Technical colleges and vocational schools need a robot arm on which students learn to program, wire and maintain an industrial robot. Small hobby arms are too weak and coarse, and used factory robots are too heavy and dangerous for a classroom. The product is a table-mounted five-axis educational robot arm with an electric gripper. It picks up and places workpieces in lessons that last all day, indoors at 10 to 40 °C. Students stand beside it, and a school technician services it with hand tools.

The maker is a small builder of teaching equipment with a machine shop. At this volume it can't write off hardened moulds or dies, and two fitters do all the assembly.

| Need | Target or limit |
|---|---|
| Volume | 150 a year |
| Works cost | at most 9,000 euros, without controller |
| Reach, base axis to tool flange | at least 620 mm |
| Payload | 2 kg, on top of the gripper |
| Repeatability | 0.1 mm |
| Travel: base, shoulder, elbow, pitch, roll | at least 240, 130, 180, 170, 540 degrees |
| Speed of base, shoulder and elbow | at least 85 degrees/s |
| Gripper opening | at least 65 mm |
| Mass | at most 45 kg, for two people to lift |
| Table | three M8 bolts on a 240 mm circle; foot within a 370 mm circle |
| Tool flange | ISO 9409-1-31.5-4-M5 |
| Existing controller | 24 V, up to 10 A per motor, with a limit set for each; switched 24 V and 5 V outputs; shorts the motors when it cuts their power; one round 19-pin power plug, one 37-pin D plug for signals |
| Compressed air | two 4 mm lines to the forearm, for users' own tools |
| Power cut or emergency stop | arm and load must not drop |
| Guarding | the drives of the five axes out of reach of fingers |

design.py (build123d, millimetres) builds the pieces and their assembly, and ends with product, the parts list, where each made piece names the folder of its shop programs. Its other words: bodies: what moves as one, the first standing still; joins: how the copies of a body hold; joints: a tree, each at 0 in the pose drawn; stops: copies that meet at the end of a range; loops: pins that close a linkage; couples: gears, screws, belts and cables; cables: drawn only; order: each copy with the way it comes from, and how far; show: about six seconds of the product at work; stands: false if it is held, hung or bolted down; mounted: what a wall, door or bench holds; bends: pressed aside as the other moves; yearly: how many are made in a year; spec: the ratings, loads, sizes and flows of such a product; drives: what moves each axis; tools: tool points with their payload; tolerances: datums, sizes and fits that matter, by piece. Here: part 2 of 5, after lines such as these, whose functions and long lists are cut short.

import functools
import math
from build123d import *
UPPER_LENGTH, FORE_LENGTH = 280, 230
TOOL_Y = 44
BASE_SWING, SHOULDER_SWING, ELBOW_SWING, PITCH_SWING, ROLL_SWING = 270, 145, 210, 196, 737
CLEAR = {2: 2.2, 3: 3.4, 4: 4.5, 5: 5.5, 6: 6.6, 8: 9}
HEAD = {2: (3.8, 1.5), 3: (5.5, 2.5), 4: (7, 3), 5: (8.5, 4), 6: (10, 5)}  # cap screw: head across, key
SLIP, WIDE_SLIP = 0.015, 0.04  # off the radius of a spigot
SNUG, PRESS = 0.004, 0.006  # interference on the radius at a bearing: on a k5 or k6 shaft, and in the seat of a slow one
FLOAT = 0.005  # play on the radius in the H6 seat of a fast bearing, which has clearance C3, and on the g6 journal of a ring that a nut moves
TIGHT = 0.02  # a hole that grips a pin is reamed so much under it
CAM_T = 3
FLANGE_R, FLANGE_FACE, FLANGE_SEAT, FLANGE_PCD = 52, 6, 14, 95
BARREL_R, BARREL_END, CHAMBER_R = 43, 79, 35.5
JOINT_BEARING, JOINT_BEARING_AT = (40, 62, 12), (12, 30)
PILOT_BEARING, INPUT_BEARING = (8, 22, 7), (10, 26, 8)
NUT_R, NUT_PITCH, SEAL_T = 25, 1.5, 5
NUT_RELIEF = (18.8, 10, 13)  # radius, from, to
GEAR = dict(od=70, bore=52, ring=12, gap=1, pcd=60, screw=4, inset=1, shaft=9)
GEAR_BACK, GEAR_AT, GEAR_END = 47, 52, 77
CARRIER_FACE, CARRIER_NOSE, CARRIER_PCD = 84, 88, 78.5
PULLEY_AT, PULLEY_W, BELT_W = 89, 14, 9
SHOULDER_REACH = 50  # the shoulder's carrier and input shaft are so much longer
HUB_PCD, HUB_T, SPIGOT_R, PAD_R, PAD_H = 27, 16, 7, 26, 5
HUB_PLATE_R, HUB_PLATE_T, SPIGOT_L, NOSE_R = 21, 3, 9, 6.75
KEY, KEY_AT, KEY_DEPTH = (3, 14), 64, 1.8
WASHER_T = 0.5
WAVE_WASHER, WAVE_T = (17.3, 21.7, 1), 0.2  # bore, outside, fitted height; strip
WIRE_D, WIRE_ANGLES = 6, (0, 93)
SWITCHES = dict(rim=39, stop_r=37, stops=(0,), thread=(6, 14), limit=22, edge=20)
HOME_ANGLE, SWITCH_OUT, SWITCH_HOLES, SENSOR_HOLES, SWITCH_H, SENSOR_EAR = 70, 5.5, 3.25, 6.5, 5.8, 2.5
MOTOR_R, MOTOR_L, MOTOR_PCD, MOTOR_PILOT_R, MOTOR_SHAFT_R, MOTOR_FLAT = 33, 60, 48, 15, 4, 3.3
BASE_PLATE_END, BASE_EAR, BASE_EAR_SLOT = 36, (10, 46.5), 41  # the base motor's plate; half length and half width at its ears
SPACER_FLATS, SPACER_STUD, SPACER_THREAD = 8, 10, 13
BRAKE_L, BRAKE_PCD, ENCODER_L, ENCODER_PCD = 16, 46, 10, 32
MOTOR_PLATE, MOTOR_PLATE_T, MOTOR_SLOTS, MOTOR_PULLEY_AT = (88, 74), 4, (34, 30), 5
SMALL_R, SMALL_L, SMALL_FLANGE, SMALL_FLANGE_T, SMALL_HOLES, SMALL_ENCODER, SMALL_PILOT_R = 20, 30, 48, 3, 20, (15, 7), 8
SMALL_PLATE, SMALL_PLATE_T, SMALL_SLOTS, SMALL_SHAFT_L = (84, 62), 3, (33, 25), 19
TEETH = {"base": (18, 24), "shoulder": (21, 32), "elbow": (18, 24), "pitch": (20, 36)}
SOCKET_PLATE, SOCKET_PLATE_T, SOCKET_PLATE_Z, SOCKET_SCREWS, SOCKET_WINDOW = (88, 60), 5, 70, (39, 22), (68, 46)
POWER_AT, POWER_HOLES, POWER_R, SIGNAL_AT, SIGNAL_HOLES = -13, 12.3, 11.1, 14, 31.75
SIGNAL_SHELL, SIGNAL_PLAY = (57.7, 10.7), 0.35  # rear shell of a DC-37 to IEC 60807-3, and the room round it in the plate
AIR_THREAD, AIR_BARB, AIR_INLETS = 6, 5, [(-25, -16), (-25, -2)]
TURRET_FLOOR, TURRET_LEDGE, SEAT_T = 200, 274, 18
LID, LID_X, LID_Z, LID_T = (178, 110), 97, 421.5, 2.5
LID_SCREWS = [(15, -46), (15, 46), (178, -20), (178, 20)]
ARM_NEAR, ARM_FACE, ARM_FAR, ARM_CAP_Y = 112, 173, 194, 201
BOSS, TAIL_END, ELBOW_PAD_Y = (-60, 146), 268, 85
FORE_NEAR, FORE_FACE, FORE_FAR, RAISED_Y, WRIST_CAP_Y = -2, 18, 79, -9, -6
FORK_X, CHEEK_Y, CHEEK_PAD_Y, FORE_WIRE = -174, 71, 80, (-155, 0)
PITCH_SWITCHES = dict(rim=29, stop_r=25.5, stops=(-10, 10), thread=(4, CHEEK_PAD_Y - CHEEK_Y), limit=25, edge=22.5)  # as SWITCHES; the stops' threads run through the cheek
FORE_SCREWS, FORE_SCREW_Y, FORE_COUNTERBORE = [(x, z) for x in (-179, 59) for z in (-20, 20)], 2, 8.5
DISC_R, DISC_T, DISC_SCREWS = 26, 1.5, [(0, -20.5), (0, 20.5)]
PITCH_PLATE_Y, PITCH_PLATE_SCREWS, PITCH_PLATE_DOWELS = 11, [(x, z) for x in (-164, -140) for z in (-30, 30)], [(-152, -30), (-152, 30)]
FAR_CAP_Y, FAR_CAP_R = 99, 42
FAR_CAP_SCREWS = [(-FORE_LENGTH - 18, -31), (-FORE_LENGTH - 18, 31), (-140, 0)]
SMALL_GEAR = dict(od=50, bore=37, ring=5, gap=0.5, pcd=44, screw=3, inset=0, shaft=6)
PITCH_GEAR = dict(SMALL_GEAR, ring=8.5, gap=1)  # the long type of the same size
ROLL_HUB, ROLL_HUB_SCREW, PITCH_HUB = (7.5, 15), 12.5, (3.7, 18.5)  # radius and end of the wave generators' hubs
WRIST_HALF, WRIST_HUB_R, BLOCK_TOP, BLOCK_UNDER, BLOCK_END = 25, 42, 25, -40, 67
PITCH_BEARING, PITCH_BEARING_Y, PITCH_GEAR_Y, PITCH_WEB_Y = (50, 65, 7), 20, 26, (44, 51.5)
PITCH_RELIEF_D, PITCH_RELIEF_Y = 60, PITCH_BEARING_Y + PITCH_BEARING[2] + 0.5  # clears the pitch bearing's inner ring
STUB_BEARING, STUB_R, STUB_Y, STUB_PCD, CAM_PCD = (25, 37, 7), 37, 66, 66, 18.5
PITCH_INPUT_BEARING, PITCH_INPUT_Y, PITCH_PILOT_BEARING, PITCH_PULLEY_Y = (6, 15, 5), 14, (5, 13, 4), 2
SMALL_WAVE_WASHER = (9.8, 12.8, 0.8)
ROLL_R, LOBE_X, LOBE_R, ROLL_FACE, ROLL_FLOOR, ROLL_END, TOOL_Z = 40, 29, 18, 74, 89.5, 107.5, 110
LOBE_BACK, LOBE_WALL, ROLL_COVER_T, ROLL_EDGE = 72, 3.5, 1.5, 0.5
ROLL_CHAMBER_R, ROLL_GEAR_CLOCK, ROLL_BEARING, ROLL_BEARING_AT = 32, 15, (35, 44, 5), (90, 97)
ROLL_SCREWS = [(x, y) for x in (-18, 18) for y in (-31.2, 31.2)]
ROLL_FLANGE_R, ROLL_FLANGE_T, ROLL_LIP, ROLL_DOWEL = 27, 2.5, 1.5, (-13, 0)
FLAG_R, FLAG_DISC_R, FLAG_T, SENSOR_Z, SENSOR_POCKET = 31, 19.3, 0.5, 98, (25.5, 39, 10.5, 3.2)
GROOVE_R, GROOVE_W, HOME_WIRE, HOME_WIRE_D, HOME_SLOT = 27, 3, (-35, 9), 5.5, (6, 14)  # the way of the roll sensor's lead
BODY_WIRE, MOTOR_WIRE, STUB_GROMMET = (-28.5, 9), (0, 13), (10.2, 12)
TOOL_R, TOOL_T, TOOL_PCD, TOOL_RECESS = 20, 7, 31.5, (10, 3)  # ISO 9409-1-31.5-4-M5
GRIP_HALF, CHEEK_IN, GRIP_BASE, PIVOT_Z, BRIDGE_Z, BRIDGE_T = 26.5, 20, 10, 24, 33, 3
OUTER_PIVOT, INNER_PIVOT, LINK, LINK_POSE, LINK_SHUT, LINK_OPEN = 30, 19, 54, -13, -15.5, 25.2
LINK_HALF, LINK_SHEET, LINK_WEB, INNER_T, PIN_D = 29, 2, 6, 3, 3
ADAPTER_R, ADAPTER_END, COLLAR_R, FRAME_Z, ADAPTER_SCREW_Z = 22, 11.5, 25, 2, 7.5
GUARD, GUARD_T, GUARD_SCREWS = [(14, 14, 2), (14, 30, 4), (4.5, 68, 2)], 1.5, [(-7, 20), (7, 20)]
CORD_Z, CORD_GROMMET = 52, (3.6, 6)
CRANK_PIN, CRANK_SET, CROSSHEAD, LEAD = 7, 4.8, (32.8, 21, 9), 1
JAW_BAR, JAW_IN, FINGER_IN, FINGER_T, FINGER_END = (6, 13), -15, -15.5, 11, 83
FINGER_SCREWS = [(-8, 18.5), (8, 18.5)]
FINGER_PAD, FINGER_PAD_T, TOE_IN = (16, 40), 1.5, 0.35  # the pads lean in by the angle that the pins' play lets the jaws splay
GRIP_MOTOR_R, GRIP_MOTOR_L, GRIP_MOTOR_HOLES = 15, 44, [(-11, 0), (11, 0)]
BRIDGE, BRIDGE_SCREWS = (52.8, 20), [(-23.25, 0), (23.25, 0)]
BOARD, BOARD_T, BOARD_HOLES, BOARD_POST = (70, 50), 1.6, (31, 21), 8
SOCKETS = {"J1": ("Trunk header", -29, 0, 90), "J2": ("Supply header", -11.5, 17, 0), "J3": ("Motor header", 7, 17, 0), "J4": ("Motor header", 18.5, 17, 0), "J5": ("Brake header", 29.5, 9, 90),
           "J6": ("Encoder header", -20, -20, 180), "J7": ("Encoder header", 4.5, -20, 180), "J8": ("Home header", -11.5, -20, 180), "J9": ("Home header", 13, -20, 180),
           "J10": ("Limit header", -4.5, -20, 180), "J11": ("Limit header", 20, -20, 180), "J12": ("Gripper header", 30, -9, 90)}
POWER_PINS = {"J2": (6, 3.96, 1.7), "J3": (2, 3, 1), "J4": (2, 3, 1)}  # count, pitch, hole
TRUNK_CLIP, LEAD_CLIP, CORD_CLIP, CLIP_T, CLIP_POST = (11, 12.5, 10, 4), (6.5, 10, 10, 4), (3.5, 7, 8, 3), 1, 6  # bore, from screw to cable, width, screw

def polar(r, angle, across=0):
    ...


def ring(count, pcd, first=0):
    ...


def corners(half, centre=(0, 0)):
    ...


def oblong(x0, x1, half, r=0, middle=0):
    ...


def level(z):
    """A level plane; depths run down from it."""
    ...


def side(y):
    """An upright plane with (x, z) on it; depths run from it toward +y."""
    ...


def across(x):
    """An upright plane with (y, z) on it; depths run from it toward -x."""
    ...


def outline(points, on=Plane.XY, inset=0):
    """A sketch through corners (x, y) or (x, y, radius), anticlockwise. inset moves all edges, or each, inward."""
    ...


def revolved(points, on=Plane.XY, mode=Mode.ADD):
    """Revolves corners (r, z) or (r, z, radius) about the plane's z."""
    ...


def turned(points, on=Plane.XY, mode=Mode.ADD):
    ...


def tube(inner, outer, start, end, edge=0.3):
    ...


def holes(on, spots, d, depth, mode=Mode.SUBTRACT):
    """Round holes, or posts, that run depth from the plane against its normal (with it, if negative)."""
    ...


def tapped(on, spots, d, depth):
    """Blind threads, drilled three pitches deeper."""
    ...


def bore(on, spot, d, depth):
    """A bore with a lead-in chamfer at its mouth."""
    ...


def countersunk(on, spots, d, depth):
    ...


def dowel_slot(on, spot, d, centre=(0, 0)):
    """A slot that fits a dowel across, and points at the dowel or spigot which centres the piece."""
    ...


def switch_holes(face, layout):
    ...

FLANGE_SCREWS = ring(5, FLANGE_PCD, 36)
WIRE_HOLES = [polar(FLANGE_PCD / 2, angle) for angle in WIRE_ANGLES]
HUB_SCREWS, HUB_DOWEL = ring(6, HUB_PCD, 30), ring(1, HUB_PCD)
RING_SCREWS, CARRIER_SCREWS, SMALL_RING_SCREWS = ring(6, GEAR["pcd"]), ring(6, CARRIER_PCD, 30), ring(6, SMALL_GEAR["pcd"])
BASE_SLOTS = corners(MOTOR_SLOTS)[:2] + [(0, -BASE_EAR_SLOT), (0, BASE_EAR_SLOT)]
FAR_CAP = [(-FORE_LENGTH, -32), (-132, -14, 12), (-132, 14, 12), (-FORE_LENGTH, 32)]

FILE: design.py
def far_cap_outline(y, inset):
    with BuildSketch(side(y)) as sketch:
        add(outline(FAR_CAP, inset=inset))
        with Locations((-FORE_LENGTH, 0)):
            Circle(FAR_CAP_R - inset)
    return sketch.sketch


def make_wrist_cap():
    """Covers the pitch switches and the wrist's wires on the far cheek."""
    with BuildPart() as part:
        extrude(far_cap_outline(CHEEK_PAD_Y, 0), CHEEK_PAD_Y - FAR_CAP_Y)
        chamfer(part.faces().sort_by(Axis.Y)[-1].edges(), 2)
        extrude(far_cap_outline(CHEEK_PAD_Y, 2.5), CHEEK_PAD_Y - FAR_CAP_Y + 2, mode=Mode.SUBTRACT)
        holes(side(CHEEK_PAD_Y), FAR_CAP_SCREWS, 10, FAR_CAP_Y - CHEEK_PAD_Y - 1.5, Mode.ADD)
        holes(side(CHEEK_PAD_Y), FAR_CAP_SCREWS, CLEAR[3], 6)
        holes(side(CHEEK_PAD_Y + 6), FAR_CAP_SCREWS, 6.5, FAR_CAP_Y - CHEEK_PAD_Y)
    return part.part


def plate(size, thickness, radius):
    extrude(outline(oblong(-size[0] / 2, size[0] / 2, size[1] / 2, radius)), thickness)


def make_lid():
    """Closes the service window on top of the shoulder housing."""
    with BuildPart() as part:
        plate(LID, LID_T, 10)
        holes(level(LID_T), [(x - LID_X, y) for x, y in LID_SCREWS], CLEAR[4], LID_T)
    return part.part


def make_elbow_disc():
    """Closes the hole through which the pitch motor's pulley is turned by hand."""
    with BuildPart() as part:
        with BuildSketch():
            Circle(DISC_R)
        extrude(amount=DISC_T)
        holes(level(DISC_T), DISC_SCREWS, CLEAR[3], DISC_T)
    return part.part


POWER_SCREWS = corners((POWER_HOLES, POWER_HOLES), (0, POWER_AT))
SIGNAL_SCREWS = [(-SIGNAL_HOLES, SIGNAL_AT), (SIGNAL_HOLES, SIGNAL_AT)]


def signal_shell(play=0, at=0):
    length, wide = (size / 2 + play for size in SIGNAL_SHELL)
    return outline(oblong(-length, length, wide, 2, at))


def make_socket_plate():
    """Carries the round 19-pin power socket, the DC-37 signal socket and two air inlets."""
    top = level(SOCKET_PLATE_T)
    with BuildPart() as part:
        plate(SOCKET_PLATE, SOCKET_PLATE_T, 4)
        extrude(signal_shell(SIGNAL_PLAY, SIGNAL_AT), SOCKET_PLATE_T, mode=Mode.SUBTRACT)
        holes(top, [(0, POWER_AT)], 2 * POWER_R + 0.8, SOCKET_PLATE_T)
        holes(top, corners(SOCKET_SCREWS), CLEAR[4], SOCKET_PLATE_T)
        holes(top, POWER_SCREWS + SIGNAL_SCREWS, 3, SOCKET_PLATE_T)
        holes(top, AIR_INLETS, 5, SOCKET_PLATE_T)
    return part.part


def slots(spots, screw, thickness):
    with BuildSketch() as sketch, Locations(*spots):
        SlotCenterToCenter(4, CLEAR[screw])
    extrude(sketch.sketch, thickness, mode=Mode.SUBTRACT)


def motor_holes():
    holes(level(MOTOR_PLATE_T), [(0, 0)], 2 * MOTOR_PILOT_R + 0.4, MOTOR_PLATE_T)
    holes(level(MOTOR_PLATE_T), ring(4, MOTOR_PCD), CLEAR[4], MOTOR_PLATE_T)


def make_motor_plate():
    """Slides on its screws to tension the belt."""
    with BuildPart() as part:
        plate(MOTOR_PLATE, MOTOR_PLATE_T, 6)
        slots(corners(MOTOR_SLOTS), 5, MOTOR_PLATE_T)
        motor_holes()
    return part.part


def make_base_motor_plate():
    """Its rear screws stand in ears beside the motor, where a key reaches them through the lid."""
    with BuildPart() as part:
        extrude(outline(oblong(-MOTOR_PLATE[0] / 2, BASE_PLATE_END, MOTOR_PLATE[1] / 2, 6)), MOTOR_PLATE_T)
        plate((2 * BASE_EAR[0], 2 * BASE_EAR[1]), MOTOR_PLATE_T, 5)
        slots(BASE_SLOTS, 5, MOTOR_PLATE_T)
        motor_holes()
    return part.part


def make_pitch_motor_plate():
    with BuildPart() as part:
        plate(SMALL_PLATE, SMALL_PLATE_T, 6)
        slots(corners(SMALL_SLOTS), 4, SMALL_PLATE_T)
        holes(level(SMALL_PLATE_T), [(0, 0)], 2 * SMALL_PILOT_R + 0.4, SMALL_PLATE_T)
        holes(level(SMALL_PLATE_T), corners((SMALL_HOLES, SMALL_HOLES)), 3, SMALL_PLATE_T)
    return part.part


def make_junction_board():
    with BuildPart() as part:
        plate(BOARD, BOARD_T, 0)
        holes(level(BOARD_T), corners(BOARD_HOLES), 3.2, BOARD_T)
        for reference, (count, pitch, hole) in POWER_PINS.items():
            _, x, y, _ = SOCKETS[reference]
            holes(level(BOARD_T), [(x + (k - (count - 1) / 2) * pitch, y) for k in range(count)], hole, BOARD_T)
    return part.part


# ---- Joint cartridge
JOURNAL_R, SEAT_R = JOINT_BEARING[0] / 2, JOINT_BEARING[1] / 2 - PRESS
BEARINGS_END, SHOULDER_FROM = JOINT_BEARING_AT[1] + JOINT_BEARING[2], JOINT_BEARING_AT[0] + JOINT_BEARING[2]
PILOT_END = GEAR_AT + GEAR["inset"]
PILOT_AT = PILOT_END - PILOT_BEARING[2]
JOINT_HOUSING = [(SEAT_R, FLANGE_FACE, 0.5), (FLANGE_R, FLANGE_FACE, 0.5), (FLANGE_R, FLANGE_SEAT, 0.5), (BARREL_R - WIDE_SLIP, FLANGE_SEAT), (BARREL_R - WIDE_SLIP, FLANGE_SEAT + SEAT_T), (BARREL_R - 0.3, FLANGE_SEAT + SEAT_T + 1),
                 (BARREL_R - 0.3, BARREL_END, 0.5), (CHAMBER_R, BARREL_END, 0.5), (CHAMBER_R, BEARINGS_END + 0.5), (SEAT_R, BEARINGS_END + 0.5, 0.5), (SEAT_R, JOINT_BEARING_AT[1]), (SEAT_R - 3.5, JOINT_BEARING_AT[1]),
                 (SEAT_R - 3.5, SHOULDER_FROM), (SEAT_R, SHOULDER_FROM)]
PILOT_SEAT_R, PILOT_FLOOR, NOSE_END = PILOT_BEARING[1] / 2 + FLOAT, PILOT_AT - WAVE_WASHER[2], -HUB_T - HUB_PLATE_T
# The nose finds the link's bore, and the spigot centres it, before the dowel meets its hole. The inner bearing is pressed on the shaft; the outer one slides, so that the nut can preload the pair
OUTPUT_SHAFT = [(0, NOSE_END), (NOSE_R, NOSE_END, 1), (NOSE_R, -SPIGOT_L - 1), (SPIGOT_R - SLIP, -SPIGOT_L), (SPIGOT_R - SLIP, CAM_T), (JOURNAL_R - FLOAT, CAM_T, 1), (JOURNAL_R - FLOAT, SHOULDER_FROM + 2),
                (JOURNAL_R + SNUG, JOINT_BEARING_AT[1] - 2), (JOURNAL_R + SNUG, BEARINGS_END), (JOURNAL_R + 3.5, BEARINGS_END), (JOURNAL_R + 3.5, GEAR_BACK), (GEAR["od"] / 2, GEAR_BACK, 0.3),
                (GEAR["od"] / 2, GEAR_AT, 0.3), (GEAR["bore"] / 2 - SLIP, GEAR_AT), (GEAR["bore"] / 2 - SLIP, PILOT_END, 0.3), (PILOT_SEAT_R, PILOT_END, 0.3), (PILOT_SEAT_R, PILOT_FLOOR), (8.5, PILOT_FLOOR),
                (8.5, PILOT_AT - 7), (0, PILOT_AT - 7)]
PRELOAD_NUT = tube(JOURNAL_R, NUT_R, CAM_T + 0.3, JOINT_BEARING_AT[0], 0.5)
JOINT_SPACER = tube(JOURNAL_R + 0.05, JOURNAL_R + 3.5, SHOULDER_FROM, JOINT_BEARING_AT[1], 0)
NUT_SLOT = (5, 2)
SPACER_L = ELBOW_PAD_Y + PULLEY_AT + PULLEY_W + MOTOR_PULLEY_AT - MOTOR_PLATE_T - ARM_FACE


def carrier_profile(reach):
    nose, hole, inner = CARRIER_NOSE + reach, INPUT_BEARING[1] / 2 + FLOAT, GEAR_END - GEAR["inset"]
    relief = [(hole, inner + reach), (hole + 0.5, inner + reach - 1), (hole + 0.5, inner, 0.5)] if reach else [(hole, inner, 0.5)]
    return [*relief, (GEAR["bore"] / 2 - SLIP, inner, 0.3), (GEAR["bore"] / 2 - SLIP, GEAR_END), (CHAMBER_R - SLIP, GEAR_END, 0.3), (CHAMBER_R - SLIP, BARREL_END), (BARREL_R - 0.3, BARREL_END, 0.3),
            (BARREL_R - 0.3, CARRIER_FACE, 0.3), (19, CARRIER_FACE), (19, nose, 0.5), (10, nose), (10, nose - 3), (hole, nose - 3)]


def input_shaft_profile(reach):
    pilot, seat, journal, end = PILOT_BEARING[0] / 2 + SNUG, GEAR["shaft"] / 2 - SLIP, INPUT_BEARING[0] / 2, PULLEY_AT + PULLEY_W + reach
    return [(0, PILOT_AT), (pilot, PILOT_AT, 0.5), (pilot, PILOT_END), (seat, PILOT_END), (seat, GEAR_END - 3), (7, GEAR_END - 3), (7, GEAR_END + reach), (journal + SNUG, GEAR_END + reach),
            (journal + SNUG, CARRIER_NOSE - 2 + reach), (journal - SLIP, CARRIER_NOSE - 1 + reach), (journal - SLIP, end, 0.5), (0, end)]


def make_joint_housing():
    with BuildPart() as part:
        turned(JOINT_HOUSING)
        holes(level(FLANGE_SEAT), FLANGE_SCREWS, CLEAR[5], FLANGE_SEAT - FLANGE_FACE)
        holes(level(FLANGE_SEAT), WIRE_HOLES, WIRE_D, FLANGE_SEAT - FLANGE_FACE)
        switch_holes(level(FLANGE_FACE), SWITCHES)
        tapped(level(BARREL_END), CARRIER_SCREWS, 4, 9)
    return part.part


def make_elbow_housing():
    """The joint housing in aluminium, which takes 1 kg off the end of the upper arm."""
    return make_joint_housing()


def make_output_shaft():
    with BuildPart() as part:
        turned(OUTPUT_SHAFT)
        turned(tube(NUT_RELIEF[0], JOURNAL_R + 1, *NUT_RELIEF[1:], 0), mode=Mode.SUBTRACT)
        tapped(level(CAM_T), HUB_SCREWS, 6, -15)
        holes(level(CAM_T), HUB_DOWEL, 4 - TIGHT, -8)
        holes(level(GEAR_AT), RING_SCREWS, CLEAR[4], GEAR_AT - GEAR_BACK)
    return part.part


def make_joint_spacer():
    """As long as the housing's shoulder, so that the matched bearings have their preload when the nut clamps the inner rings solid."""
    with BuildPart() as part:
        turned(JOINT_SPACER)
    return part.part


def make_preload_nut():
    """Preloads the joint bearings; the lip seal runs on it."""
    with BuildPart() as part:
        turned(PRELOAD_NUT)
        extrude(outline(oblong(-NUT_R - 1, NUT_R + 1, NUT_SLOT[0] / 2), level(CAM_T + 0.3)), NUT_SLOT[1], mode=Mode.SUBTRACT)
    return part.part


def make_input_carrier(reach=0):
    with BuildPart() as part:
        turned(carrier_profile(reach))
        holes(level(CARRIER_FACE), RING_SCREWS + CARRIER_SCREWS, CLEAR[4], CARRIER_FACE - GEAR_END)
    return part.part


def make_long_input_carrier():
    return make_input_carrier(SHOULDER_REACH)


def flat(radius, start, end):
    """A flat on the +x side of a shaft, for a set screw or a D bore."""
    extrude(outline(oblong(radius, radius + 5, 6), level(start)), end - start, mode=Mode.SUBTRACT)


def key_outline(tight=0):
    with BuildSketch(across(GEAR["shaft"] / 2 - KEY_DEPTH)) as sketch, Locations((0, KEY_AT)):
        SlotOverall(KEY[1], KEY[0] - tight, rotation=90)
    return sketch.sketch


def make_input_shaft(reach=0):
    with BuildPart() as part:
        turned(input_shaft_profile(reach))
        extrude(key_outline(TIGHT), KEY[0], mode=Mode.SUBTRACT)
        flat(INPUT_BEARING[0] / 2 - 1, PULLEY_AT + reach + 2, PULLEY_AT + PULLEY_W + reach)
    return part.part


def make_long_input_shaft():
    return make_input_shaft(SHOULDER_REACH)


def make_hub_plate():
    with BuildPart() as part:
        with BuildSketch():
            Circle(HUB_PLATE_R)
        extrude(amount=HUB_PLATE_T)
        holes(level(HUB_PLATE_T), [(0, 0)], 2 * SPIGOT_R, HUB_PLATE_T)
        holes(level(HUB_PLATE_T), HUB_SCREWS, CLEAR[6], HUB_PLATE_T)
    return part.part


def make_wear_washer(gear=GEAR):
    """Keeps the flexible sleeve in its place."""
    with BuildPart() as part:
        turned(tube(gear["bore"] / 2 - 5, gear["bore"] / 2 - 0.2, 0, WASHER_T, 0))
    return part.part


def make_small_wear_washer():
    return make_wear_washer(SMALL_GEAR)


def sector_plate(base, rim, half, thickness):
    """A disc with a sector that stands out half degrees to each side of x."""
    with BuildSketch() as sketch:
        Circle(base)
        with BuildLine():
            arc = CenterArc((0, 0), rim, -half, 2 * half)
            Polyline(arc @ 1, (0, 0), arc @ 0)
        make_face()
        fillet(sketch.vertices().sort_by_distance((0, 0, 0))[-2:], 1.5)
    extrude(sketch.sketch, thickness)


def joint_cam(swing):
    """Trips a limit switch at each end of the swing and meets the stop screw 12 degrees beyond; one edge is the home flag."""
    with BuildPart() as part:
        sector_plate(SWITCHES["rim"] - 9, SWITCHES["rim"], 180 - swing / 2 - SWITCHES["edge"], CAM_T)
        holes(level(CAM_T), [(0, 0)], 2 * SPIGOT_R + 0.4, CAM_T)
        holes(level(CAM_T), HUB_SCREWS, CLEAR[6], CAM_T)
        holes(level(CAM_T), HUB_DOWEL, 4.2, CAM_T)
    return part.part


def make_base_cam():
    return joint_cam(BASE_SWING)


def make_shoulder_cam():
    return joint_cam(SHOULDER_SWING)


def make_elbow_cam():
    return joint_cam(ELBOW_SWING)


CAM_DOWELS = ring(2, CAM_PCD)


def make_pitch_cam():
    """One dowel places it, and the other clocks it in a slot."""
    with BuildPart() as part:
        sector_plate(PITCH_SWITCHES["rim"] - 9, PITCH_SWITCHES["rim"], 180 - PITCH_SWING / 2 - PITCH_SWITCHES["edge"], CAM_T)
        holes(level(CAM_T), [(0, 0)], 12, CAM_T)
        holes(level(CAM_T), ring(2, CAM_PCD, 90), CLEAR[3], CAM_T)
        holes(level(CAM_T), CAM_DOWELS[:1], 3, CAM_T)
        extrude(dowel_slot(Plane.XY, CAM_DOWELS[1], 3), CAM_T, mode=Mode.SUBTRACT)
    return part.part


# ---- Wrist. The round pieces of the pitch joint lie along z, measured as the forearm's y.
PITCH_PILOT_Y = PITCH_GEAR_Y + PITCH_HUB[1]
PITCH_PILOT_END = PITCH_PILOT_Y + PITCH_PILOT_BEARING[2]
PITCH_PILOT_FLOOR = PITCH_PILOT_END + SMALL_WAVE_WASHER[2]
PITCH_SEAT, PITCH_PILOT_SEAT, ROLL_SEAT = PITCH_BEARING[1] - 2 * SNUG, PITCH_PILOT_BEARING[1] + 2 * FLOAT, ROLL_BEARING[1] - 2 * PRESS
TRUNNION = [(5.75, PITCH_PLATE_Y), (15 - SLIP, PITCH_PLATE_Y, 0.5), (15 - SLIP, FORE_FACE), (27.5, FORE_FACE, 0.3), (27.5, PITCH_BEARING_Y), (PITCH_BEARING[0] / 2 + SNUG, PITCH_BEARING_Y), (PITCH_BEARING[0] / 2 + SNUG, PITCH_GEAR_Y, 0.3),
            (PITCH_INPUT_BEARING[1] / 2 + FLOAT, PITCH_GEAR_Y, 0.3), (PITCH_INPUT_BEARING[1] / 2 + FLOAT, PITCH_INPUT_Y), (5.75, PITCH_INPUT_Y)]
# The wave generator is shut in between the shaft's collar and the pilot bearing
PITCH_SHAFT = [(0, PITCH_PULLEY_Y), (3 - SLIP, PITCH_PULLEY_Y, 0.3), (3 - SLIP, PITCH_INPUT_Y - 2), (3 + SNUG, PITCH_INPUT_Y - 1), (3 + SNUG, PITCH_INPUT_Y + PITCH_INPUT_BEARING[2]),
               (4.25, PITCH_INPUT_Y + PITCH_INPUT_BEARING[2]), (4.25, PITCH_GEAR_Y + 1), (3 - SLIP, PITCH_GEAR_Y + 1), (3 - SLIP, PITCH_PILOT_Y, 0.2), (PITCH_PILOT_BEARING[0] / 2 + SNUG, PITCH_PILOT_Y),
               (PITCH_PILOT_BEARING[0] / 2 + SNUG, PITCH_PILOT_END, 0.3), (0, PITCH_PILOT_END)]
STUB_END = CHEEK_PAD_Y + FLANGE_FACE - CAM_T
STUB = [(6, STUB_Y, 0.5), (STUB_R - WIDE_SLIP, STUB_Y, 0.3), (STUB_R - WIDE_SLIP, TOOL_Y + WRIST_HALF, 0.3), (14, TOOL_Y + WRIST_HALF), (14, CHEEK_Y), (STUB_BEARING[0] / 2 + SNUG, CHEEK_Y), (STUB_BEARING[0] / 2 + SNUG, STUB_END, 0.5), (6, STUB_END, 0.5)]
SMALL_FLAT = 2.5
ROLL_GEAR_END, TOOL_BACK, FLAG_FLOOR = ROLL_FACE + 2 * SMALL_GEAR["ring"] + SMALL_GEAR["gap"], TOOL_Z - TOOL_T, ROLL_BEARING_AT[1] + ROLL_BEARING[2]
ROLL_SHAFT_END, ROLL_PILOT_FLOOR, ROLL_HUB_ROOM = FLAG_FLOOR - 0.2, TOOL_BACK - 4.5, (ROLL_HUB[0] + 1, ROLL_FACE + ROLL_HUB[1] + 0.7)
# The flange's lip centres the gear's output ring by its outside
ROLL_SHAFT = [(ROLL_HUB_ROOM[0], ROLL_GEAR_END), (SMALL_GEAR["od"] / 2, ROLL_GEAR_END), (SMALL_GEAR["od"] / 2, ROLL_GEAR_END - ROLL_LIP, 0.3), (ROLL_FLANGE_R, ROLL_GEAR_END - ROLL_LIP, 0.3),
              (ROLL_FLANGE_R, ROLL_GEAR_END + ROLL_FLANGE_T, 0.3), (18.75, ROLL_GEAR_END + ROLL_FLANGE_T), (18.75, ROLL_BEARING_AT[0]), (ROLL_BEARING[0] / 2 + SNUG, ROLL_BEARING_AT[0]),
              (ROLL_BEARING[0] / 2 + SNUG, ROLL_SHAFT_END, 0.4), (8, ROLL_SHAFT_END, 0.3), (8, ROLL_PILOT_FLOOR), (3, ROLL_PILOT_FLOOR), (3, ROLL_HUB_ROOM[1]), ROLL_HUB_ROOM]
ROLL_SPACER = tube(ROLL_BEARING[0] / 2 + 0.05, 19.25, ROLL_BEARING_AT[0] + ROLL_BEARING[2], ROLL_BEARING_AT[1] - 0.04, 0)
TOOL_FLANGE = [(3.3, ROLL_PILOT_FLOOR + 0.5), (8 - SLIP, ROLL_PILOT_FLOOR + 0.5, 0.3), (8 - SLIP, TOOL_BACK), (TOOL_R, TOOL_BACK, 0.6), (TOOL_R, TOOL_Z, 0.3), (TOOL_RECESS[0], TOOL_Z, 0.3), (TOOL_RECESS[0], TOOL_Z - TOOL_RECESS[1]),
               (6.72, TOOL_Z - TOOL_RECESS[1]), (3.3, TOOL_Z - TOOL_RECESS[1] - 3.42)]
MOTOR_POCKET = oblong(-SMALL_FLANGE / 2 - 1.5, SMALL_FLANGE / 2 + 1.5, SMALL_FLANGE / 2 + 1.5, 3.5)
MOTOR_CORNERS = corners((SMALL_HOLES, SMALL_HOLES))
TOOL_SCREWS, TOOL_DOWEL = ring(4, TOOL_PCD, 45), ring(1, TOOL_PCD, 90)
ROLL_SENSOR_SCREWS = [(FLAG_R + 3.5, k * SENSOR_HOLES) for k in (-1, 1)]


def pitch_plate_slot():
    return dowel_slot(side(PITCH_PLATE_Y), PITCH_PLATE_DOWELS[1], 4, PITCH_PLATE_DOWELS[0])

def make_pitch_plate():
    """The near cheek of the wrist's fork, under the forearm's cover. One dowel places it, and the other clocks it in a slot."""
    top, thickness, wrist = side(PITCH_PLATE_Y), FORE_FACE - PITCH_PLATE_Y, (-FORE_LENGTH, 0)
    with BuildPart() as part:
        extrude(outline([(-FORE_LENGTH - 37, -37, 36), (-132, -37, 6), (-132, 37, 6), (-FORE_LENGTH - 37, 37, 36)], top), -thickness)
        bore(side(FORE_FACE), wrist, 30, -thickness)
        holes(top, [(x + wrist[0], z) for x, z in SMALL_RING_SCREWS], CLEAR[3], thickness)
        holes(top, PITCH_PLATE_SCREWS, CLEAR[4], thickness)
        holes(top, PITCH_PLATE_DOWELS[:1] + FORE_SCREWS[:2], 4, thickness)
        extrude(pitch_plate_slot(), -thickness, mode=Mode.SUBTRACT)
    return part.part


def make_trunnion():
    """Carries the near bearing of the wrist, the fixed ring of the pitch gear and its input shaft."""
    with BuildPart() as part:
        turned(TRUNNION)
        holes(level(PITCH_GEAR_Y), SMALL_RING_SCREWS, CLEAR[3], PITCH_GEAR_Y - FORE_FACE)
    return part.part


def make_pitch_shaft():
    with BuildPart() as part:
        turned(PITCH_SHAFT)
        flat(SMALL_FLAT, PITCH_PULLEY_Y, PITCH_PULLEY_Y + 7)
        flat(SMALL_FLAT, PITCH_GEAR_Y + 1, PITCH_PILOT_Y)
    return part.part


def make_wrist_stub():
    """Runs in the far cheek, passes the wrist's wires and carries the pitch cam on two dowels."""
    with BuildPart() as part:
        turned(STUB)
        countersunk(level(TOOL_Y + WRIST_HALF), ring(4, STUB_PCD, 45), 3, TOOL_Y + WRIST_HALF - STUB_Y)
        tapped(level(STUB_END), ring(2, CAM_PCD), 3, 7)
        holes(level(STUB_END), ring(2, CAM_PCD, 90), 3 - TIGHT, 7.5)
    return part.part


def wrist_outline(on):
    with BuildSketch(on) as sketch:
        Circle(WRIST_HUB_R)
        add(outline([(BLOCK_UNDER + 4, 0), (BLOCK_TOP, 0), (BLOCK_TOP, BLOCK_END), (BLOCK_UNDER, BLOCK_END), (BLOCK_UNDER, 46, 8), (BLOCK_UNDER + 4, 38, 10)]))
        fillet([v for v in sketch.vertices() if abs(math.hypot(v.X, v.Y) - WRIST_HUB_R) < 0.01 and v.Y > 5], 8)
    return sketch.sketch


def home_slot():
    """Where the roll sensor's lead steps inward, under the gear plate."""
    with BuildSketch(level(BLOCK_END)) as sketch:
        SlotCenterPoint((Vector(*HOME_WIRE) + Vector(*BODY_WIRE)) / 2, HOME_WIRE, HOME_SLOT[0])
    return sketch.sketch


def make_wrist_body():
    """A hub round the pitch gear, and a block round the roll motor."""
    near, far, end, axis = side(-WRIST_HALF), side(WRIST_HALF), level(BLOCK_END), [(0, 0)]
    deep = lambda y: y - TOOL_Y + WRIST_HALF
    with BuildPart() as part:
        extrude(wrist_outline(near), -2 * WRIST_HALF)
        chamfer([e for face in part.faces().filter_by(Axis.Y) for e in face.edges()], 1)
        bore(near, axis[0], PITCH_SEAT, deep(PITCH_BEARING_Y + PITCH_BEARING[2]))
        holes(near, axis, PITCH_RELIEF_D, deep(PITCH_RELIEF_Y))
        holes(near, axis, 52, deep(PITCH_WEB_Y[0] - 1))
        holes(near, axis, SMALL_GEAR["od"], deep(PITCH_WEB_Y[0]))
        bore(side(PITCH_WEB_Y[0] - TOOL_Y), axis[0], PITCH_PILOT_SEAT, PITCH_PILOT_FLOOR - PITCH_WEB_Y[0])
        holes(near, axis, 7, deep(PITCH_WEB_Y[1]))
        bore(far, axis[0], 2 * STUB_R, deep(STUB_Y) - 2 * WRIST_HALF)
        holes(far, axis, 56, deep(PITCH_WEB_Y[1]) - 2 * WRIST_HALF)
        holes(side(PITCH_WEB_Y[1] - TOOL_Y), SMALL_RING_SCREWS, CLEAR[3], PITCH_WEB_Y[0] - PITCH_WEB_Y[1])
        tapped(side(STUB_Y - TOOL_Y), ring(4, STUB_PCD, 45), 3, -6)
        holes(end, axis, 2 * SMALL_R + 1, SMALL_L + 1)
        holes(end, axis, 2 * SMALL_ENCODER[0] + 1, SMALL_L + SMALL_ENCODER[1] + 0.5)
        holes(end, [MOTOR_WIRE], 14, BLOCK_END - 20)
        holes(end, [BODY_WIRE], 8, BLOCK_END - 4)
        extrude(home_slot(), -HOME_SLOT[1], mode=Mode.SUBTRACT)
        tapped(end, MOTOR_CORNERS, 3, 9)
    return part.part


def roll_outline(z, radius, lobe):
    with BuildSketch(level(z)) as sketch:
        Circle(radius)
        with Locations((LOBE_X, 0)):
            Circle(lobe)
        fillet([v for v in sketch.vertices() if abs(v.Y) > 1], 5.5)
    return sketch.sketch


def make_gear_plate():
    """Joins the roll motor, the fixed ring of the roll gear and the roll housing to the wrist body."""
    motor_face = BLOCK_END + SMALL_FLANGE_T
    with BuildPart() as part:
        extrude(roll_outline(LOBE_BACK, ROLL_R, LOBE_R), ROLL_FACE - LOBE_BACK)
        holes(level(LOBE_BACK), [(0, 0)], 2 * ROLL_R, LOBE_BACK - BLOCK_END, Mode.ADD)
        revolved(tube(SMALL_GEAR["od"] / 2, ROLL_CHAMBER_R - SLIP, ROLL_FACE, ROLL_FACE + 1, 0))
        extrude(outline(MOTOR_POCKET, level(BLOCK_END)), SMALL_FLANGE_T, mode=Mode.SUBTRACT)
        holes(level(ROLL_FACE), [(0, 0)], 2 * SMALL_PILOT_R, ROLL_FACE - motor_face)
        countersunk(level(motor_face), ring(6, SMALL_GEAR["pcd"], ROLL_GEAR_CLOCK), 3, motor_face - ROLL_FACE)
        holes(level(ROLL_FACE + 1), MOTOR_CORNERS + ROLL_SCREWS, CLEAR[3], ROLL_FACE + 1 - BLOCK_END)
        holes(level(ROLL_FACE + 1), [HOME_WIRE], HOME_WIRE_D, ROLL_FACE + 1 - BLOCK_END)
    return part.part


GROOVE_END = math.degrees(math.atan2(HOME_WIRE[1], HOME_WIRE[0]) - math.acos(GROOVE_R / math.hypot(*HOME_WIRE)))


def lead_groove():
    """Holds the roll sensor's lead below the flag, from the sensor round the bearing to the hole in the wall."""
    with BuildSketch(level(SENSOR_Z)) as sketch:
        with BuildLine() as line:
            arc = CenterArc((0, 0), GROOVE_R, 10, GROOVE_END - 10)
            Line(arc @ 1, HOME_WIRE)
        SlotArc(line.wire(), GROOVE_W)
    return sketch.sketch


def make_roll_housing():
    """The sealed roll bearings part the greased gear chamber behind them from the dry one in front, where the home sensor sits in the lobe."""
    back, front, axis = level(ROLL_FACE), level(ROLL_END), [(0, 0)]
    with BuildPart() as part:
        extrude(roll_outline(ROLL_FACE, ROLL_R, LOBE_R), ROLL_END - ROLL_FACE)
        chamfer(part.faces().sort_by(Axis.Z)[-1].edges(), ROLL_EDGE)
        holes(back, axis, 2 * ROLL_CHAMBER_R, ROLL_FACE - ROLL_FLOOR)
        extrude(roll_outline(FLAG_FLOOR, ROLL_CHAMBER_R, LOBE_R - LOBE_WALL), ROLL_END - FLAG_FLOOR, mode=Mode.SUBTRACT)
        extrude(outline(oblong(*SENSOR_POCKET), level(SENSOR_Z)), FLAG_FLOOR - SENSOR_Z, mode=Mode.SUBTRACT)
        extrude(lead_groove(), ROLL_END - SENSOR_Z, dir=(0, 0, 1), mode=Mode.SUBTRACT)
        bore(level(ROLL_FLOOR), axis[0], ROLL_SEAT, ROLL_FLOOR - ROLL_BEARING_AT[0] - ROLL_BEARING[2])
        bore(level(FLAG_FLOOR), axis[0], ROLL_SEAT, ROLL_BEARING[2])
        holes(front, axis, ROLL_BEARING[1] - 2.5, ROLL_END - ROLL_FLOOR)
        holes(front, [HOME_WIRE], HOME_WIRE_D, ROLL_END - ROLL_FACE)
        tapped(back, ROLL_SCREWS, 3, -7)
        tapped(front, ROLL_SCREWS, 3, 6)
        tapped(level(SENSOR_Z), ROLL_SENSOR_SCREWS, 2, 5)
    return part.part


def make_roll_cover():
    """Closes the sensor's chamber round the tool flange."""
    with BuildPart() as part:
        extrude(roll_outline(0, ROLL_R - ROLL_EDGE, LOBE_R - ROLL_EDGE), ROLL_COVER_T)
        holes(level(ROLL_COVER_T), [(0, 0)], 2 * TOOL_R + 1, ROLL_COVER_T)
        holes(level(ROLL_COVER_T), ROLL_SCREWS, CLEAR[3], ROLL_COVER_T)
    return part.part


def flag_holes():
    holes(level(FLAG_T), [(0, 0)], 16.3, FLAG_T)
    holes(level(FLAG_T), [ROLL_DOWEL], 3.2, FLAG_T)


def make_roll_flag():
    """Clamped under the tool flange, and clocked by its dowel."""
    with BuildPart() as part:
        sector_plate(FLAG_DISC_R, FLAG_R, 12, FLAG_T)
        flag_holes()
    return part.part


def make_roll_shim():
    """Lifts the flag clear of the bearing's outer ring."""
    with BuildPart() as part:
        with BuildSketch():
            Circle(FLAG_DISC_R)
        extrude(amount=FLAG_T)
        flag_holes()
    return part.part


def make_roll_shaft():
    with BuildPart() as part:
        turned(ROLL_SHAFT)
        holes(level(ROLL_GEAR_END), SMALL_RING_SCREWS, CLEAR[3], -ROLL_FLANGE_T)
        holes(level(ROLL_SHAFT_END), [ROLL_DOWEL], 3 - TIGHT, 6)
    return part.part


def make_roll_spacer():
    """0.04 shorter than the housing's shoulder: the tool flange's screw takes up the bearings' play, and then clamps the inner rings solid."""
    with BuildPart() as part:
        turned(ROLL_SPACER)
    return part.part


def make_tool_flange():
    """ISO 9409-1-31.5-4-M5; it clamps the roll bearings. Its spigot centres it, and the shaft's dowel clocks it in a slot."""
    with BuildPart() as part:
        turned(TOOL_FLANGE)
        holes(level(TOOL_Z), TOOL_SCREWS + TOOL_DOWEL, 5, TOOL_T)
        extrude(dowel_slot(level(TOOL_BACK), ROLL_DOWEL, 3), TOOL_T, mode=Mode.SUBTRACT)
    return part.part


# ---- Gripper. Links and jaws are drawn for the +y side, with their first pin on x.
PIN_GAP = OUTER_PIVOT - INNER_PIVOT
PIVOTS = [(way * y, PIVOT_Z) for y in (OUTER_PIVOT, INNER_PIVOT) for way in (-1, 1)]
RUN_D, FORK_W, TIGHT_D = PIN_D + 0.03, PIN_D + 0.1, PIN_D - TIGHT
CHEEK = [(29, FRAME_Z), (OUTER_PIVOT + 5, 14, 6), (OUTER_PIVOT + 5, PIVOT_Z + 3.6, 5), (12, BRIDGE_Z)]
TONGUE, JAW_OUT = (FINGER_IN + FINGER_T, FINGER_IN + FINGER_T + 5), 4.5
PAD_SEAT = Plane(Pos(0, FINGER_IN + FINGER_PAD_T, FINGER_END - 1) * Rot(90 + TOE_IN, 0, 0))  # from the pad's tip
ADAPTER = [(0, 0.5 - TOOL_RECESS[1]), (TOOL_RECESS[0] - SLIP, 0.5 - TOOL_RECESS[1], 0.4), (TOOL_RECESS[0] - SLIP, 0), (COLLAR_R, 0, 0.3), (COLLAR_R, FRAME_Z, 0.3), (ADAPTER_R - SLIP, FRAME_Z),
           (ADAPTER_R - SLIP, ADAPTER_END, 0.5), (0, ADAPTER_END)]
ADAPTER_SEAT, ADAPTER_THREAD = 4, 10


def mirrored(half):
    """A whole outline from its right half."""
    return half + [(-x, *rest) for x, *rest in reversed(half)]


def both_sides(x):
    """The two upright planes that look outward at x from the gripper's axis."""
    return [Plane(Rot(0, 0, turn) * across(x).location) for turn in (0, 180)]


def make_gripper_adapter():
    """Stays on the ISO 9409 flange; the gripper slides over it whole, and is held by two screws from the sides."""
    top = level(ADAPTER_END)
    with BuildPart() as part:
        turned(ADAPTER)
        holes(top, TOOL_SCREWS, CLEAR[5], ADAPTER_END)
        holes(top, TOOL_SCREWS, 9.5, ADAPTER_END - ADAPTER_SEAT)
        holes(top, TOOL_DOWEL, 5 - TIGHT, ADAPTER_END)
        for face in both_sides(ADAPTER_R):
            tapped(face, [(0, ADAPTER_SCREW_Z)], 4, ADAPTER_THREAD)
    return part.part


def make_gripper_frame():
    with BuildPart() as part:
        extrude(outline(mirrored(CHEEK), across(-GRIP_HALF)), 2 * GRIP_HALF)
        extrude(outline(oblong(-CHEEK_IN, CHEEK_IN, 40), level(GRIP_BASE)), BRIDGE_Z, mode=Mode.SUBTRACT)
        bore(level(FRAME_Z), (0, 0), 2 * ADAPTER_R, FRAME_Z - ADAPTER_END - 0.5)
        tapped(level(BRIDGE_Z), BRIDGE_SCREWS, 3, 6)
        holes(across(GRIP_HALF), PIVOTS[:2], TIGHT_D, 2 * GRIP_HALF)
        holes(across(GRIP_HALF), PIVOTS[2:], RUN_D, 2 * GRIP_HALF)
        holes(across(GRIP_HALF), GUARD_SCREWS, 3, 2 * GRIP_HALF)
        for face in both_sides(GRIP_HALF):
            countersunk(face, [(0, ADAPTER_SCREW_Z)], 4, GRIP_HALF - CHEEK_IN)
    return part.part


def make_side_guard(cord=False):
    """Closes the gripper's side between the outer links."""
    with BuildPart() as part:
        extrude(outline(mirrored(GUARD)), GUARD_T)
        holes(level(GUARD_T), GUARD_SCREWS, CLEAR[3], GUARD_T)
        if cord:
            holes(level(GUARD_T), [(0, CORD_Z)], CORD_GROMMET[1], GUARD_T)
    return part.part


def make_cord_guard():
    """The side guard through which the cord leaves; a clip under one of its screws takes the pull."""
    return make_side_guard(True)


def make_gripper_bridge():
    """Carries the gripper's motor, and stops the crosshead when the fingers are wide open."""
    with BuildPart() as part:
        plate(BRIDGE, BRIDGE_T, 3)
        holes(level(BRIDGE_T), [(0, 0)], 6.6, BRIDGE_T)
        holes(level(BRIDGE_T), BRIDGE_SCREWS, CLEAR[3], BRIDGE_T)
        countersunk(level(0), GRIP_MOTOR_HOLES, 3, -BRIDGE_T)
    return part.part


def make_crosshead():
    """The lead screw's nut; its two pins rock the inner links."""
    with BuildPart() as part:
        Box(*CROSSHEAD)
        holes(level(CROSSHEAD[2] / 2), [(0, 0)], 6, CROSSHEAD[2])
        holes(across(CROSSHEAD[0] / 2), [(-CRANK_PIN, 0), (CRANK_PIN, 0)], TIGHT_D, CROSSHEAD[0])
    return part.part


def make_inner_link():
    """A bell crank, flat on XY: its long arm runs along y, its forked arm along -x."""
    with BuildPart() as part:
        with BuildSketch():
            with Locations((0, LINK / 2)):
                SlotCenterToCenter(LINK, 7.4, rotation=90)
            with Locations(Rot(0, 0, CRANK_SET)):
                with Locations((-7.5, 0)):
                    RectangleRounded(15, 7.2, 0.8)
                with Locations((-15, 0)):
                    SlotCenterToCenter(8, FORK_W, mode=Mode.SUBTRACT)
        extrude(amount=INNER_T)
        holes(level(INNER_T), [(0, 0)], TIGHT_D, INNER_T)
        holes(level(INNER_T), [(0, LINK)], RUN_D, INNER_T)
    return part.part


def make_outer_link():
    """A bent channel that keeps the jaw parallel and guards the works."""
    web, bend = LINK_WEB + LINK_SHEET, LINK_SHEET
    with BuildPart() as part:
        extrude(outline([(-LINK_HALF, 0), (LINK_HALF, 0), (LINK_HALF, web, 2 * bend), (-LINK_HALF, web, 2 * bend)]), LINK)
        extrude(outline([(-LINK_HALF + bend, 0), (LINK_HALF - bend, 0), (LINK_HALF - bend, LINK_WEB, bend), (-LINK_HALF + bend, LINK_WEB, bend)]), LINK, mode=Mode.SUBTRACT)
        for x in (-LINK_HALF, LINK_HALF - LINK_SHEET):
            extrude(outline([(-6, -5, 4), (4, -5, 4), (4, LINK + 5, 4), (-6, LINK + 5, 4)], across(x)), LINK_SHEET)
        holes(across(LINK_HALF), [(0, 0), (0, LINK)], RUN_D, 2 * LINK_HALF)
    return part.part


def make_jaw():
    half = [(GRIP_HALF, -JAW_OUT), (GRIP_HALF, JAW_BAR[1], 2), (15, JAW_BAR[1], 3.2), (13, 24, 3)]
    beyond = oblong(-GRIP_HALF, GRIP_HALF, 10, middle=JAW_BAR[1] + 10)
    with BuildPart() as part:
        extrude(outline(mirrored(half), side(JAW_OUT)), JAW_OUT - JAW_IN)
        extrude(outline(oblong(-CHEEK_IN, CHEEK_IN, 10, 3.2, JAW_BAR[0] - 10), side(JAW_OUT)), JAW_OUT - JAW_IN, mode=Mode.SUBTRACT)
        extrude(outline(beyond, side(TONGUE[0])), TONGUE[0] - JAW_IN, mode=Mode.SUBTRACT)
        extrude(outline(beyond, side(JAW_OUT)), JAW_OUT - TONGUE[1], mode=Mode.SUBTRACT)
        chamfer(part.edges().filter_by(Axis.X).group_by(Axis.Z)[0].group_by(Axis.Y)[-1], 2.5)
        holes(side(TONGUE[0]), FINGER_SCREWS, CLEAR[3], TONGUE[1] - TONGUE[0])
        holes(across(GRIP_HALF), [(0, 0), (-PIN_GAP, 0)], TIGHT_D, 2 * GRIP_HALF)
    return part.part


def make_finger():
    half = [(17, JAW_BAR[1]), (17, 19, 4), (10.5, 34, 20), (9.5, FINGER_END, 3)]
    with BuildPart() as part:
        extrude(outline(mirrored(half), side(FINGER_IN + FINGER_PAD_T)), FINGER_PAD_T - FINGER_T)
        chamfer(part.faces().sort_by(Axis.Y)[-1].edges(), 1)
        split(bisect_by=PAD_SEAT, keep=Keep.BOTTOM)
        holes(side(FINGER_IN), FINGER_SCREWS, 3, FINGER_T)
    return part.part


# ---- Bought parts
def hexagon(across_flats, start, end, mode=Mode.ADD):
    with BuildSketch(level(start)) as sketch:
        RegularPolygon(across_flats / 2, 6, major_radius=False)
    extrude(sketch.sketch, end - start, mode=mode)


def shank(d, length):
    return [(0, -length), (d / 2, -length, 0.1 * d)]


@functools.cache
def make_cap_screw(d, length):
    with BuildPart() as part:
        turned([*shank(d, length), (d / 2, 0), (HEAD[d][0] / 2, 0), (HEAD[d][0] / 2, d, 0.08 * d), (0, d)])
        hexagon(HEAD[d][1], 0.45 * d, d, Mode.SUBTRACT)
    return part.part


@functools.cache
def make_button_screw(d, length):
    with BuildPart() as part:
        turned([*shank(d, length), (d / 2, 0), (0.95 * d, 0), (0.95 * d, 0.1 * d), (0.75 * d, 0.36 * d), (0.42 * d, 0.55 * d), (0, 0.55 * d)])
        hexagon(HEAD[d][1] * 0.75, 0.2 * d, d, Mode.SUBTRACT)
    return part.part


@functools.cache
def make_countersunk_screw(d, length):
    with BuildPart() as part:
        turned([*shank(d, length), (d / 2, -0.62 * d), (1.12 * d, 0), (0, 0)])
        hexagon(HEAD[d][1] * 0.8, -0.44 * d, 0, Mode.SUBTRACT)
    return part.part


def make_set_screw(d, length):
    with BuildPart() as part:
        turned([*shank(d, length), (d / 2, 0), (0, 0)])
        hexagon(d / 2, -d / 2, 0, Mode.SUBTRACT)
    return part.part


def make_washer(bore, outside, thickness):
    with BuildPart() as part:
        turned(tube(bore / 2, outside / 2, 0, thickness, 0))
    return part.part


def make_grommet(size, length):
    """A sleeve grommet with a bead at each end."""
    inner, outer = size[0] / 2, size[1] / 2
    with BuildPart() as part:
        turned([(inner, -1.2), (outer, -1.2), (outer + 0.4, -0.4), (outer + 0.4, 0), (outer, 0), (outer, length), (outer + 0.4, length), (outer + 0.4, length + 1), (inner, length + 1)])
    return part.part


def make_finger_pad():
    with BuildPart() as part:
        extrude(outline(oblong(-FINGER_PAD[0] / 2, FINGER_PAD[0] / 2, FINGER_PAD[1] / 2, 2, -FINGER_PAD[1] / 2), PAD_SEAT), FINGER_PAD_T)
    return part.part


def make_wave_washer(size):
    """Three waves, drawn 0.2 into the bearing's outer ring, on which they press."""
    bore, outside, height = size
    rise = lambda angle: WAVE_T / 2 + (height + 0.2 - WAVE_T) * math.sin(math.radians(1.5 * angle)) ** 2
    with BuildPart() as part:
        for start in range(0, 360, 120):
            loft([outline(oblong(bore / 2, outside / 2, WAVE_T / 2, middle=rise(angle)), Plane(Rot(0, 0, angle) * Plane.XZ.location)) for angle in range(start, start + 121, 10)])
    return part.part


def make_motor_spacer():
    """A hexagon stand-off with an M5 stud below and an M5 thread above."""
    with BuildPart() as part:
        turned([*shank(5, SPACER_STUD), (2.5, 0), (0, 0)])
        hexagon(SPACER_FLATS, 0, SPACER_L)
        holes(level(SPACER_L), [(0, 0)], 5, SPACER_THREAD)
    return part.part


def make_clip(size):
    """A P-clip: its screw stands on z, its loop toward x."""
    bore, reach, wide, screw = size
    middle = [(reach, bore / 2 + CLIP_T)]
    with BuildPart() as part:
        extrude(outline(oblong(-wide / 2, reach, wide / 2)), 2 * CLIP_T)
        holes(side(-wide / 2), middle, bore + 2 * CLIP_T, wide, Mode.ADD)
        holes(side(-wide / 2), middle, bore, wide)
        holes(level(2 * CLIP_T), [(0, 0)], CLEAR[screw], 2 * CLIP_T)
    return part.part


def make_nut():
    with BuildPart() as part:
        hexagon(8, 0, 4.7)
        holes(level(4.7), [(0, 0)], 5, 4.7)
    return part.part


@functools.cache
def make_dowel(d, length):
    with BuildPart() as part:
        turned([(0, 0), (d / 2, 0, 0.1 * d), (d / 2, length, 0.1 * d), (0, length)])
    return part.part


def make_key():
    with BuildPart() as part:
        extrude(key_outline(), KEY[0])
    return part.part


def ball_track(size, radius, play):
    bore, outside, width = size
    near, far, tip = 0.35 * width - play, 0.65 * width + play, radius + 0.15 * (outside - bore) + play
    return [(radius, near), (tip, near), (tip, far), (radius, far)]


def make_inner_ring(size, share=0.48, track=False):
    bore, outside, width = size
    radius = (bore + share * (outside - bore)) / 2
    with BuildPart() as part:
        turned([(bore / 2, 0, 0.3), (radius, 0), *(ball_track(size, radius, 0) if track else []), (radius, width), (bore / 2, width, 0.3)])
    return part.part


def make_outer_ring(size, share=0.5, track=False):
    bore, outside, width = size
    radius = (bore + share * (outside - bore)) / 2
    with BuildPart() as part:
        turned([(radius, 0), (outside / 2, 0, 0.3), (outside / 2, width, 0.3), (radius, width), *(ball_track(size, radius, 0.03)[::-1] if track else [])])
    return part.part


def make_lip_seal():
    with BuildPart() as part:
        turned([(NUT_R + 0.6, 0), (SEAT_R, 0), (SEAT_R, SEAL_T, 0.4), (SEAT_R - 1.4, SEAL_T), (SEAT_R - 1.4, 1.4), (NUT_R + 2, 1.4), (NUT_R + 2, SEAL_T - 0.5), (NUT_R + 0.8, SEAL_T - 0.5), (NUT_R, 3.2), (NUT_R, 2.8)])
    return part.part


def gear_length(gear):
    return 2 * gear["ring"] + gear["gap"]


def make_gear_ring(gear):
    """The fixed ring or the output ring of a flat strain wave gear."""
    with BuildPart() as part:
        turned(tube(gear["bore"] / 2, gear["od"] / 2, 0, gear["ring"]))
        holes(level(gear["ring"]), ring(6, gear["pcd"]), gear["screw"], gear["ring"])
    return part.part


def make_flexspline(gear):
    end = gear["inset"] + WASHER_T + 0.1
    with BuildPart() as part:
        turned(tube(gear["bore"] / 2 - 1.2, gear["bore"] / 2 - 0.05, end, gear_length(gear) - end, 0))
    return part.part


def make_wave_generator(gear):
    rim, length, bore = gear["bore"] / 2 - 1.25, gear_length(gear), gear["shaft"] / 2
    with BuildPart() as part:
        if gear is GEAR:
            turned([(bore, 1, 0.3), (6, 1), (6, 3), (rim, 3), (rim, length - 3), (bore, length - 3, 0.3)])
            extrude(outline(oblong(0, bore + KEY[0] - KEY_DEPTH + 0.1, KEY[0] / 2), level(3)), length, mode=Mode.SUBTRACT)
        else:
            hub, end = PITCH_HUB if gear is PITCH_GEAR else ROLL_HUB
            turned([(bore, 1, 0.3), (rim, 1, 0.3), (rim, length - 1, 0.3), (hub, length - 1), (hub, end), (bore, end)])
            extrude(outline(oblong(SMALL_FLAT + SLIP, bore + 0.1, 1.7), level(1)), end - 1)
        if gear is SMALL_GEAR:
            holes(across(0), [(0, ROLL_HUB_SCREW)], 3, -ROLL_HUB[0])
    return part.part


def pulley_radius(teeth, belt):
    return teeth * belt["pitch"] / math.tau - belt["under"]


def make_pulley(teeth, bore, belt):
    """A flanged timing pulley, with a set screw's thread along x."""
    radius, wide, flange = pulley_radius(teeth, belt), belt["wide"], belt["flange"]
    with BuildPart() as part:
        with BuildSketch(level(flange)):
            Circle(radius)
            with PolarLocations(radius - belt["deep"] + belt["groove"] / 2, teeth):
                Circle(belt["groove"] / 2, mode=Mode.SUBTRACT)
        extrude(amount=wide - 2 * flange)
        holes(level(flange), [(0, 0)], 2 * (radius + belt["back"] + 0.6), flange, Mode.ADD)
        holes(level(wide), [(0, 0)], 2 * (radius + belt["back"] + 0.6), flange, Mode.ADD)
        holes(level(wide), [(0, 0)], bore, wide)
        holes(across(0), [(0, wide / 2)], belt["screw"], -radius)
    return part.part


def make_belt(axis, span, belt):
    """A closed timing belt round the gear's pulley at the origin and the motor's on x."""
    small, large = (pulley_radius(teeth, belt) for teeth in TEETH[axis])
    angle, tooth = math.degrees(math.acos((large - small) / span)), belt["groove"] / 2
    with BuildPart() as part:
        with BuildSketch():
            for grown, mode in ((belt["back"], Mode.ADD), (0, Mode.SUBTRACT)):
                (x0, y0), (x1, y1) = polar(large + grown, angle), polar(small + grown, angle)
                with BuildLine():
                    Line((x1 + span, y1), (x0, y0))
                    ThreePointArc((x0, y0), (-large - grown, 0), (x0, -y0))
                    Line((x0, -y0), (x1 + span, -y1))
                    ThreePointArc((x1 + span, -y1), (span + small + grown, 0), (x1 + span, y1))
                make_face(mode=mode)
            steps = range(3, int(span / belt["pitch"]) - 2)
            with Locations(*[Pos(*polar(large - belt["deep"] / 2 + 0.1, way * angle, -way * k * belt["pitch"])) * Rot(0, 0, way * angle + 90) for way in (-1, 1) for k in steps]):
                Trapezoid(2 * tooth, belt["deep"], 70)
        extrude(amount=belt["belt"])
    return part.part


def make_motor(length=MOTOR_L):
    """Brushed DC servo motor; its flange face is z = 0."""
    with BuildPart() as part:
        turned([(4.05, 2.5), (4.05, -8), (19.5, -8), (19.5, 8 - length), (4.05, 8 - length), (4.05, -length), (MOTOR_R, -length, 1.5), (MOTOR_R, 0, 1.5), (MOTOR_PILOT_R, 0), (MOTOR_PILOT_R, 2.5, 0.5)])
        holes(level(0), ring(4, MOTOR_PCD), 4, 8)
        holes(level(-length), ring(3, BRAKE_PCD, 30) + ring(2, ENCODER_PCD), 3, -7)
    return part.part


def make_rotor(brake=0, length=MOTOR_L):
    back, front = -length - brake - ENCODER_L + 3, MOTOR_PULLEY_AT + PULLEY_W
    with BuildPart() as part:
        turned([(0, back), (MOTOR_SHAFT_R, back, 0.3), (MOTOR_SHAFT_R, 8.1 - length), (19, 8.1 - length), (19, -8.1), (MOTOR_SHAFT_R, -8.1), (MOTOR_SHAFT_R, front, 0.5), (0, front)])
        flat(MOTOR_FLAT, MOTOR_PULLEY_AT + 2, front)
        flat(MOTOR_FLAT, back, -length - 1)
    return part.part


def make_brake():
    """Spring-applied brake; it hangs from z = 0."""
    with BuildPart() as part:
        turned([(4.1, 0), (4.1, -2), (18, -2), (18, -6), (4.1, -6), (4.1, -BRAKE_L), (28, -BRAKE_L, 1), (28, 0)])
        holes(level(0), ring(3, BRAKE_PCD, 30), CLEAR[3], BRAKE_L)
        holes(level(-BRAKE_L), ring(3, BRAKE_PCD, 30), 6.5, -5)
        holes(level(-BRAKE_L), ring(2, ENCODER_PCD), 3, -7)
    return part.part


def make_brake_disc():
    """Slides on the flat of the motor's shaft."""
    with BuildPart() as part:
        turned(tube(MOTOR_SHAFT_R + SLIP, 17.5, -5.9, -2.1, 0))
        extrude(outline(oblong(MOTOR_FLAT + SLIP, 5, 3), level(-5.9)), 3.8)
    return part.part


def make_encoder():
    """Optical encoder; it hangs from z = 0."""
    with BuildPart() as part:
        turned([(4.1, 0), (4.1, -2), (12, -2), (12, -6), (4.1, -6), (4.1, -8), (0, -8), (0, -ENCODER_L), (21, -ENCODER_L, 1), (21, 0)])
        holes(level(0), ring(2, ENCODER_PCD), CLEAR[3], ENCODER_L)
        holes(level(-ENCODER_L), ring(2, ENCODER_PCD), 6.2, -3.5)
    return part.part


def make_code_wheel():
    """Its plastic hub is pushed onto the flat of the motor's shaft."""
    with BuildPart() as part:
        turned([(MOTOR_SHAFT_R - TIGHT, -5.9), (6, -5.9), (6, -4.3), (11.5, -4.3), (11.5, -3.7), (6, -3.7), (6, -2.1), (MOTOR_SHAFT_R - TIGHT, -2.1)])
        extrude(outline(oblong(MOTOR_FLAT, 5, 3), level(-5.9)), 3.8)
    return part.part


SMALL_BACK = -SMALL_FLANGE_T - SMALL_L


def make_small_motor():
    with BuildPart() as part:
        extrude(outline(oblong(-SMALL_FLANGE / 2, SMALL_FLANGE / 2, SMALL_FLANGE / 2, 4)), -SMALL_FLANGE_T)
        turned([(0, SMALL_BACK), (SMALL_R, SMALL_BACK, 0.5), (SMALL_R, 0), (SMALL_PILOT_R - SLIP, 0), (SMALL_PILOT_R - SLIP, 2, 0.3), (0, 2)])
        holes(level(2), [(0, 0)], 6.1, 2 - SMALL_BACK)
        holes(level(-6), [(0, 0)], 25, 22)
        holes(level(0), MOTOR_CORNERS, CLEAR[3], SMALL_FLANGE_T)
    return part.part
